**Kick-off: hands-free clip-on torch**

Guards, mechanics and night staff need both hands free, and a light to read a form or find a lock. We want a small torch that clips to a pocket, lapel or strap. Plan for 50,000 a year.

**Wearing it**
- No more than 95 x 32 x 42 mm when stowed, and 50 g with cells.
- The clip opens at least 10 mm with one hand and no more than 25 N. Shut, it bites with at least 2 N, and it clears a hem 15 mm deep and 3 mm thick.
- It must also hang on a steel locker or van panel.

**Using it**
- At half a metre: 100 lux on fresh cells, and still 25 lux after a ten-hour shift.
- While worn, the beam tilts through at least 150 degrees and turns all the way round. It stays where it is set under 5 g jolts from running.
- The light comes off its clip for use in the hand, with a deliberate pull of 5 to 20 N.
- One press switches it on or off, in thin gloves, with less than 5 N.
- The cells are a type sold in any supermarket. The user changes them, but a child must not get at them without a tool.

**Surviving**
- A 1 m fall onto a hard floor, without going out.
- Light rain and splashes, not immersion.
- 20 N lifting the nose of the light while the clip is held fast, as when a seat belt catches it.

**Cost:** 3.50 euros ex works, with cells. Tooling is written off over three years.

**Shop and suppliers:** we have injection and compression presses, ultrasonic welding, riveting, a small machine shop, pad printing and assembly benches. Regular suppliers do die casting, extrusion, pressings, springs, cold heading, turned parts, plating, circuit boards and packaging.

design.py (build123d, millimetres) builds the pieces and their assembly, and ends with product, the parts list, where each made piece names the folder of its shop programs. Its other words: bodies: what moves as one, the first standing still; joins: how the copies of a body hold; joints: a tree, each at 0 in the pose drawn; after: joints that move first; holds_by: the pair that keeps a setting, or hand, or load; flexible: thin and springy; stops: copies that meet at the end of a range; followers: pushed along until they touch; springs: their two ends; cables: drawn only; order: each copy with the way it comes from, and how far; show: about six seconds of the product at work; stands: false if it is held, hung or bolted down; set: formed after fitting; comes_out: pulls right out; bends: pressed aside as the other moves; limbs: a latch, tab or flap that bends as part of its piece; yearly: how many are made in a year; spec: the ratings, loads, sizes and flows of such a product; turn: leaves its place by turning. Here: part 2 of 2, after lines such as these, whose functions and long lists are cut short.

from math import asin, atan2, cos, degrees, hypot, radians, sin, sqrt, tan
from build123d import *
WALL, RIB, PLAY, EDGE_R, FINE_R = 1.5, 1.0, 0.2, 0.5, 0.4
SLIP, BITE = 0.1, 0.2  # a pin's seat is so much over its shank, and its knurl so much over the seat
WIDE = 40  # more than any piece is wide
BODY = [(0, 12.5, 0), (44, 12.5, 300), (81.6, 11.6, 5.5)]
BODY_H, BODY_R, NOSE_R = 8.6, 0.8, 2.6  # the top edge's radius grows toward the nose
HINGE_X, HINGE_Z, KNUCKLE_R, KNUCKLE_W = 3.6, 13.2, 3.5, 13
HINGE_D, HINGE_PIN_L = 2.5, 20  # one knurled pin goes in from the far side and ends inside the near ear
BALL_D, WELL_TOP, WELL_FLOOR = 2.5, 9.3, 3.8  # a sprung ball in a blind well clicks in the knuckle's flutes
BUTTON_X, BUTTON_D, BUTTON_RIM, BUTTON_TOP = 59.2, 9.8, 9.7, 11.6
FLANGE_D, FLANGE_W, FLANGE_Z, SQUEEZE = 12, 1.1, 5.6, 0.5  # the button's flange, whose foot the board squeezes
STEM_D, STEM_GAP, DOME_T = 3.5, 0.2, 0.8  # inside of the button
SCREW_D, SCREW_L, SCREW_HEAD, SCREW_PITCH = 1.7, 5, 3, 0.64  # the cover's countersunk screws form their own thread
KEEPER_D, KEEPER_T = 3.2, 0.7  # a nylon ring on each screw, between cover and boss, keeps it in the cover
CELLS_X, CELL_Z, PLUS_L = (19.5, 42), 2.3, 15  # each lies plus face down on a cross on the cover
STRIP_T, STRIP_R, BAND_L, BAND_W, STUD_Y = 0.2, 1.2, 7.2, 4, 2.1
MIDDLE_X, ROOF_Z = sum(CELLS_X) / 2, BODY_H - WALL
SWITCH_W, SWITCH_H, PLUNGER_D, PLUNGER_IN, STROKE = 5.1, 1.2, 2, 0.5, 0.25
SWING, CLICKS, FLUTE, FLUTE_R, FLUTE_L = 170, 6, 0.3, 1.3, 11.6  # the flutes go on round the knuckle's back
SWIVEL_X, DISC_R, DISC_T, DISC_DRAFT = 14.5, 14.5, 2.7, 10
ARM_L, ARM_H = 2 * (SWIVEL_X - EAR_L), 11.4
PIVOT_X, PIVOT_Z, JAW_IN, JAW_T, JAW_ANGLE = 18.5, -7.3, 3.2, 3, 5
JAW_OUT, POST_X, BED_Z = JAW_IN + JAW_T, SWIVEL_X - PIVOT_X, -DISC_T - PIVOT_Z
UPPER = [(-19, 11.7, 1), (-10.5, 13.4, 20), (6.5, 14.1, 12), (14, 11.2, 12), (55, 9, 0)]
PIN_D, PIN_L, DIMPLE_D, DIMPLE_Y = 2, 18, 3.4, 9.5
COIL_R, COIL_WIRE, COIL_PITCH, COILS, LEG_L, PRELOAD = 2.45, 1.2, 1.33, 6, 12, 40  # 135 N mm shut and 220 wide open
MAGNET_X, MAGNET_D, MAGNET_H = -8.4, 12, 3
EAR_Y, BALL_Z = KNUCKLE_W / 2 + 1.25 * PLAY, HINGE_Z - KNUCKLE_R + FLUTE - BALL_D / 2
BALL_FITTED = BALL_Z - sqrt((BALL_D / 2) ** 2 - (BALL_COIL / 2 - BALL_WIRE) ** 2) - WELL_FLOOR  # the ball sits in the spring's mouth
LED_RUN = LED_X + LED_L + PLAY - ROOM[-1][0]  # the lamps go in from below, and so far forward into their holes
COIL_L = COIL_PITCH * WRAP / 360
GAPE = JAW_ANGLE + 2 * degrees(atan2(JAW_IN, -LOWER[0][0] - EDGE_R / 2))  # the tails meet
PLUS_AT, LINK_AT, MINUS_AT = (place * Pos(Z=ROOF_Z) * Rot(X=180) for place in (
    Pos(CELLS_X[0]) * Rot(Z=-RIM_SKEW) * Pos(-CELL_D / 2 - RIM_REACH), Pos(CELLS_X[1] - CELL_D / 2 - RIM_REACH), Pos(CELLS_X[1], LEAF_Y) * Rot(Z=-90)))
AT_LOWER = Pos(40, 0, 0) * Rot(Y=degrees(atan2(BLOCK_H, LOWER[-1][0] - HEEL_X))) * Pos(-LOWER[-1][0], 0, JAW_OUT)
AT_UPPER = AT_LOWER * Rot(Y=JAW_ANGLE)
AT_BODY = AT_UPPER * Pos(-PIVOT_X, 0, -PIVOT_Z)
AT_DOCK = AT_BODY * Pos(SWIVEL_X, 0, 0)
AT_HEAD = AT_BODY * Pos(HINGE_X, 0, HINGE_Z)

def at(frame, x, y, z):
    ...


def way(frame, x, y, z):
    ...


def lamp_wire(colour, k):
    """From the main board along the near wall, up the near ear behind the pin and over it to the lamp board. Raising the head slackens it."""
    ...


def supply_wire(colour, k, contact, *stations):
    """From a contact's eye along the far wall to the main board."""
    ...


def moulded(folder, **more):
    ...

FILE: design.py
def stamped(folder):
    return {"folder": folder, "material": "phosphor bronze", "finish": "nickel", "flexible": True}


def knurled(diameter, length):
    return {"bought": f"knurled pin for plastics {diameter} x {length}, straight knurl {diameter + SLIP + BITE:.1f} x {diameter}",
            "material": "stainless steel 303", "finish": "stainless steel", "grams": round(0.006 * diameter ** 2 * length, 1)}


UP, DOWN, AHEAD, BACK, FAR = (way(AT_BODY, *v) for v in ((0, 0, 1), (0, 0, -1), (1, 0, 0), (-1, 0, 0), (0, 1, 0)))
STRIPS = ["Rim contact-1", "Series link-1", "Cell contact-1"]

TACT = "tactile switch 5.1 x 5.1 x 2.5, 1.6 N, 12 V 50 mA"

product = {
    "name": "Clip-on twin-LED torch with a flip-up head",
    "yearly": 50000,
    "pieces": {
        "Body": moulded("body", set=True), "Cover": moulded("cover"), "Head shell": moulded("head_shell"), "Head plate": moulded("head_plate"),
        "Dock": moulded("dock"), "Upper jaw": moulded("upper_jaw"), "Lower jaw": moulded("lower_jaw"), "Rear block": moulded("rear_block"),
        "Detent ring": {"folder": "detent_ring", "material": "acetal (POM)", "finish": "white plastic", "flexible": True},
        "Ball spring": {"folder": "ball_spring", "material": "stainless steel 304", "finish": "stainless steel"},
        "Swivel washer": {"folder": "swivel_washer", "material": "steel DC01", "finish": "zinc steel"},
        "Swivel rivet": {"folder": "swivel_rivet", "material": "cold-heading steel C10C", "finish": "zinc steel", "set": True},
        "Button cap": {"folder": "button_cap", "material": "silicone", "finish": "black rubber"},
        "Rim contact": stamped("rim_contact"), "Series link": stamped("series_link"), "Cell contact": stamped("cell_contact"),
        "Torsion spring": {"folder": "torsion_spring", "material": "spring steel", "finish": "nickel"},
        "Main board": {"folder": "main_board", "material": "FR4", "finish": "green plastic"},
        "Lamp board": {"folder": "lamp_board", "material": "FR4", "finish": "green plastic"},
        "LED": {"bought": "white LED 5 mm 3 V 20 mA, 15 degrees, 40 cd, leads clipped", "material": "acrylic", "finish": "clear", "grams": 0.3},
        "Cell": {"bought": "CR2032 lithium coin cell 3 V 220 mAh", "material": "stainless steel 304", "finish": "stainless steel", "grams": 3},
        "Switch": {"bought": TACT, "material": "PA6", "finish": "stainless steel", "grams": 0.08},
        "Switch plunger": {"bought": TACT, "material": "PA6", "finish": "black plastic", "grams": 0.02},
        "Magnet": {"bought": f"MAGNET {MAGNET_D}x{MAGNET_H}", "finish": "nickel", "grams": 2.5},
        "Detent ball": {"bought": f"BALL {BALL_D}"},
        "Clamp pin": knurled(PIN_D, PIN_L), "Hinge pin": knurled(HINGE_D, HINGE_PIN_L),
        "Cover screw": {"bought": f"countersunk thread-forming screw for plastics {SCREW_D} x {SCREW_L}", "material": "stainless steel 304", "finish": "stainless steel", "grams": 0.1,
                        "threads": [{"male": True, "d": SCREW_D, "pitch": -SCREW_PITCH, "from": [0, 0, (SCREW_D - SCREW_HEAD) / 2], "to": [0, 0, -SCREW_L]}]},
        "Screw keeper": {"bought": f"nylon retaining washer {KEEPER_D} x {KEEPER_T} for {SCREW_D} mm screws", "material": "PA6", "finish": "white plastic", "grams": 0.005},
    },

    "bodies": {
        "lower": ["Lower jaw-1", "Rear block-1", "Magnet-1"],
        "upper": ["Upper jaw-1", "Torsion spring-1", "Clamp pin-1", "Detent ring-1", "Swivel washer-1", "Swivel rivet-1"],
        "dock": ["Dock-1"],
        "light": ["Body-1", "Cover-1", "Cover screw-1", "Cover screw-2", "Screw keeper-1", "Screw keeper-2", *STRIPS,
                  "Cell-1", "Cell-2", "Main board-1", "Switch-1", "Ball spring-1", "Hinge pin-1"],
        "button": ["Button cap-1"], "plunger": ["Switch plunger-1"], "ball": ["Detent ball-1"],
        "head": ["Head shell-1", "Head plate-1", "Lamp board-1", "LED-1", "LED-2"],
    },

    "joins": [  # welds are ultrasonic; each pin is pressed only at its knurl
        ["Rear block-1", "Lower jaw-1", "weld"], ["Magnet-1", "Rear block-1", "glue"], ["Clamp pin-1", "Upper jaw-1", "press"],
        ["Hinge pin-1", "Body-1", "press"], ["Swivel rivet-1", "Swivel washer-1", "stake"], *[["Body-1", copy, "stake"] for copy in (*STRIPS, "Main board-1")],
        ["Switch-1", "Main board-1", "solder"], ["Head plate-1", "Head shell-1", "weld"], ["LED-1", "Lamp board-1", "solder"], ["LED-2", "Lamp board-1", "solder"],
    ],
    "joints": [
        {"name": "clamp", "type": "hinge", "on": "lower", "moves": "upper", "at": at(AT_UPPER, 0, 0, 0), "axis": [0, -1, 0], "range": [0, GAPE]},
        {"name": "swivel", "type": "hinge", "on": "upper", "moves": "dock", "at": at(AT_DOCK, 0, 0, -DISC_T / 2), "axis": UP, "holds_by": ["Detent ring-1", "Dock-1"]},
        {"name": "undock", "type": "slide", "on": "dock", "moves": "light", "at": at(AT_DOCK, 0, 0, BODY_H / 2), "axis": BACK, "range": [0, BODY[-1][0]],
         "after": {"tilt": 3 * SWING / CLICKS}, "comes_out": True, "holds_by": ["Dock-1", "Body-1"]},
        {"name": "tilt", "type": "hinge", "on": "light", "moves": "head", "at": at(AT_HEAD, 0, 0, 0), "axis": [0, -1, 0], "range": [0, SWING], "holds_by": ["Detent ball-1", "Head shell-1"]},
        {"name": "ball", "type": "slide", "on": "light", "moves": "ball", "at": at(AT_BODY, HINGE_X, 0, BALL_Z), "axis": DOWN, "range": [0, FLUTE + SLIP]},
        {"name": "press", "type": "slide", "on": "light", "moves": "button", "at": at(AT_BODY, BUTTON_X, 0, FLANGE_Z), "axis": DOWN, "range": [0, STEM_GAP + STROKE]},
        {"name": "switch", "type": "slide", "on": "light", "moves": "plunger", "at": at(AT_BODY, BUTTON_X, 0, FLANGE_Z), "axis": DOWN, "range": [0, STROKE]},
    ],
    "stops": [
        {"joint": "clamp", "at": 0, "between": ["Upper jaw-1", "Lower jaw-1"]}, {"joint": "clamp", "at": GAPE, "between": ["Upper jaw-1", "Lower jaw-1"]},
        {"joint": "tilt", "at": 0, "between": ["Head shell-1", "Body-1"]}, {"joint": "tilt", "at": SWING, "between": ["Head shell-1", "Body-1"]},
        {"joint": "ball", "at": 0, "between": ["Detent ball-1", "Head shell-1"]}, {"joint": "undock", "at": 0, "between": ["Body-1", "Dock-1"]},
        {"joint": "press", "at": 0, "between": ["Button cap-1", "Body-1"]}, {"joint": "switch", "at": STROKE, "between": ["Switch plunger-1", "Switch-1"]},
    ],
    "limbs": [
        {"name": f"{name} arm", "of": "Dock-1", "at": at(AT_DOCK, 0, side * (DISC_R - 1), PLAY / 2), "axis": way(AT_DOCK, -side, 0, 0), "range": [0, 6],
         "box": [[-ARM_L, min(0, side * WIDE), PLAY / 2], [ARM_L, max(0, side * WIDE), ARM_H + 1]]} for name, side in (("near", -1), ("far", 1))
    ],
    "followers": [
        {"joint": "switch", "between": ["Switch plunger-1", "Button cap-1"], "toward": -1}, {"joint": "ball", "between": ["Detent ball-1", "Head shell-1"], "toward": -1},
        *[{"joint": f"{name} arm", "between": [f"{name} arm", "Body-1"], "toward": -1} for name in ("near", "far")],
    ],
    "bends": [["Detent ring-1", "Dock-1"]],
    "springs": [{"copy": "Torsion spring-1", "from": ["upper", at(AT_UPPER, -LEG_L, -COIL_L / 2, JAW_IN - COIL_WIRE / 2)],
                 "to": ["lower", at(AT_LOWER, -LEG_L, COIL_L / 2, COIL_WIRE / 2 - JAW_IN)]},
                {"copy": "Ball spring-1", "from": ["light", at(AT_BODY, HINGE_X, 0, WELL_FLOOR)], "to": ["ball", at(AT_BODY, HINGE_X, 0, WELL_FLOOR + BALL_FITTED)]}],
    "cables": [supply_wire("red", 0, PLUS_AT, SWIVEL_X, MIDDLE_X), supply_wire("black", 1, MINUS_AT, CELLS_X[1] + BAND_L), lamp_wire("red", 0), lamp_wire("black", 1)],
    "order": [
        {"put": ["Body-1"]}, {"put": ["Button cap-1", *STRIPS], "from": DOWN, "travel": 15},
        {"put": ["Ball spring-1"], "from": UP, "travel": 15}, {"put": ["Detent ball-1"], "from": UP, "travel": 15},
        # The head is wired, tried and welded on the bench, with its wires led out through the knuckle's end
        {"group": "head", "steps": [
            {"put": ["Head shell-1"]},
            {"group": "lamps", "steps": [{"put": ["Lamp board-1"]}, {"put": ["LED-1", "LED-2"], "from": AHEAD, "travel": 6}]},
            {"put": ["@lamps"], "path": [way(AT_BODY, -LED_RUN, 0, 0), way(AT_BODY, 0, 0, -12)]}, {"put": ["Head plate-1"], "from": DOWN, "travel": 10}]},
        # The wires are fed down the near ear into the open body, and the head follows them
        {"put": ["@head"], "from": UP, "travel": 15}, {"put": ["Hinge pin-1"], "from": FAR, "travel": 25},
        {"group": "board", "steps": [{"put": ["Main board-1"]}, {"put": ["Switch-1", "Switch plunger-1"], "from": UP, "travel": 6}]},
        *[{"put": copies, "from": DOWN, "travel": 12} for copies in (["@board"], ["Cell-1", "Cell-2"])],
        # The keepers hold the screws in the cover from the start; the screws are shown as they are driven
        {"group": "lid", "steps": [{"put": ["Cover-1"]}, {"put": ["Screw keeper-1", "Screw keeper-2"], "from": UP, "travel": 10}]},
        {"put": ["@lid"], "turn": {"at": at(AT_BODY, PLAY, 0, WALL), "axis": FAR, "angle": 5}, "path": [way(AT_BODY, WALL, 0, 0), way(AT_BODY, 0, 0, -10)]},
        {"put": ["Cover screw-1", "Cover screw-2"], "from": DOWN, "travel": 10},
        {"group": "clip", "steps": [
            {"put": ["Upper jaw-1"]}, *[{"put": [copy], "from": UP, "travel": 15} for copy in ("Detent ring-1", "Dock-1", "Swivel washer-1")],
            *[{"put": [copy], "from": DOWN, "travel": 15} for copy in ("Swivel rivet-1", "Torsion spring-1")],
            {"group": "jaw", "steps": [{"put": ["Rear block-1"]}, *[{"put": [copy], "from": way(AT_LOWER, 0, 0, 1), "travel": 10} for copy in ("Magnet-1", "Lower jaw-1")]]},
            {"put": ["@jaw"], "from": DOWN, "travel": 20}, {"put": ["Clamp pin-1"], "from": FAR, "travel": 25}]},
        {"put": ["@clip"], "from": AHEAD, "travel": 90},  # with the head raised, as in use
    ],
    "show": [
        {"move": {"clamp": GAPE}, "seconds": 0.8}, {"move": {"clamp": 0}, "seconds": 0.5}, {"move": {"tilt": 4 * SWING / CLICKS}, "seconds": 1.2},
        {"move": {"press": STEM_GAP + STROKE}, "seconds": 0.2}, {"light": True, "seconds": 0.3}, {"move": {"press": 0}, "seconds": 0.2},
        {"move": {"swivel": -90}, "seconds": 1}, {"move": {"swivel": 0}, "seconds": 0.8}, {"move": {"undock": 45}, "seconds": 0.7}, {"move": {"undock": 0}, "seconds": 0.7},
    ],
    # About 10 lm on fresh cells. In 12 hours the current falls from 23 to about 5 mA, which takes 140 mAh; the watts are the mean
    "spec": {"size": [82, 30, 37], "grams": 45, "volts": 6, "watts": 0.07, "run_hours": 12,
             "loads": [{"on": "Upper jaw-1", "newtons": 20, "way": DOWN, "at": at(AT_UPPER, UPPER[0][0] + 3, 0, BED_Z)}, {"joint": "undock", "newtons": 20},
                       {"joint": "tilt", "newtons": 15}]},
    "stands": False,  # it hangs on clothing
}
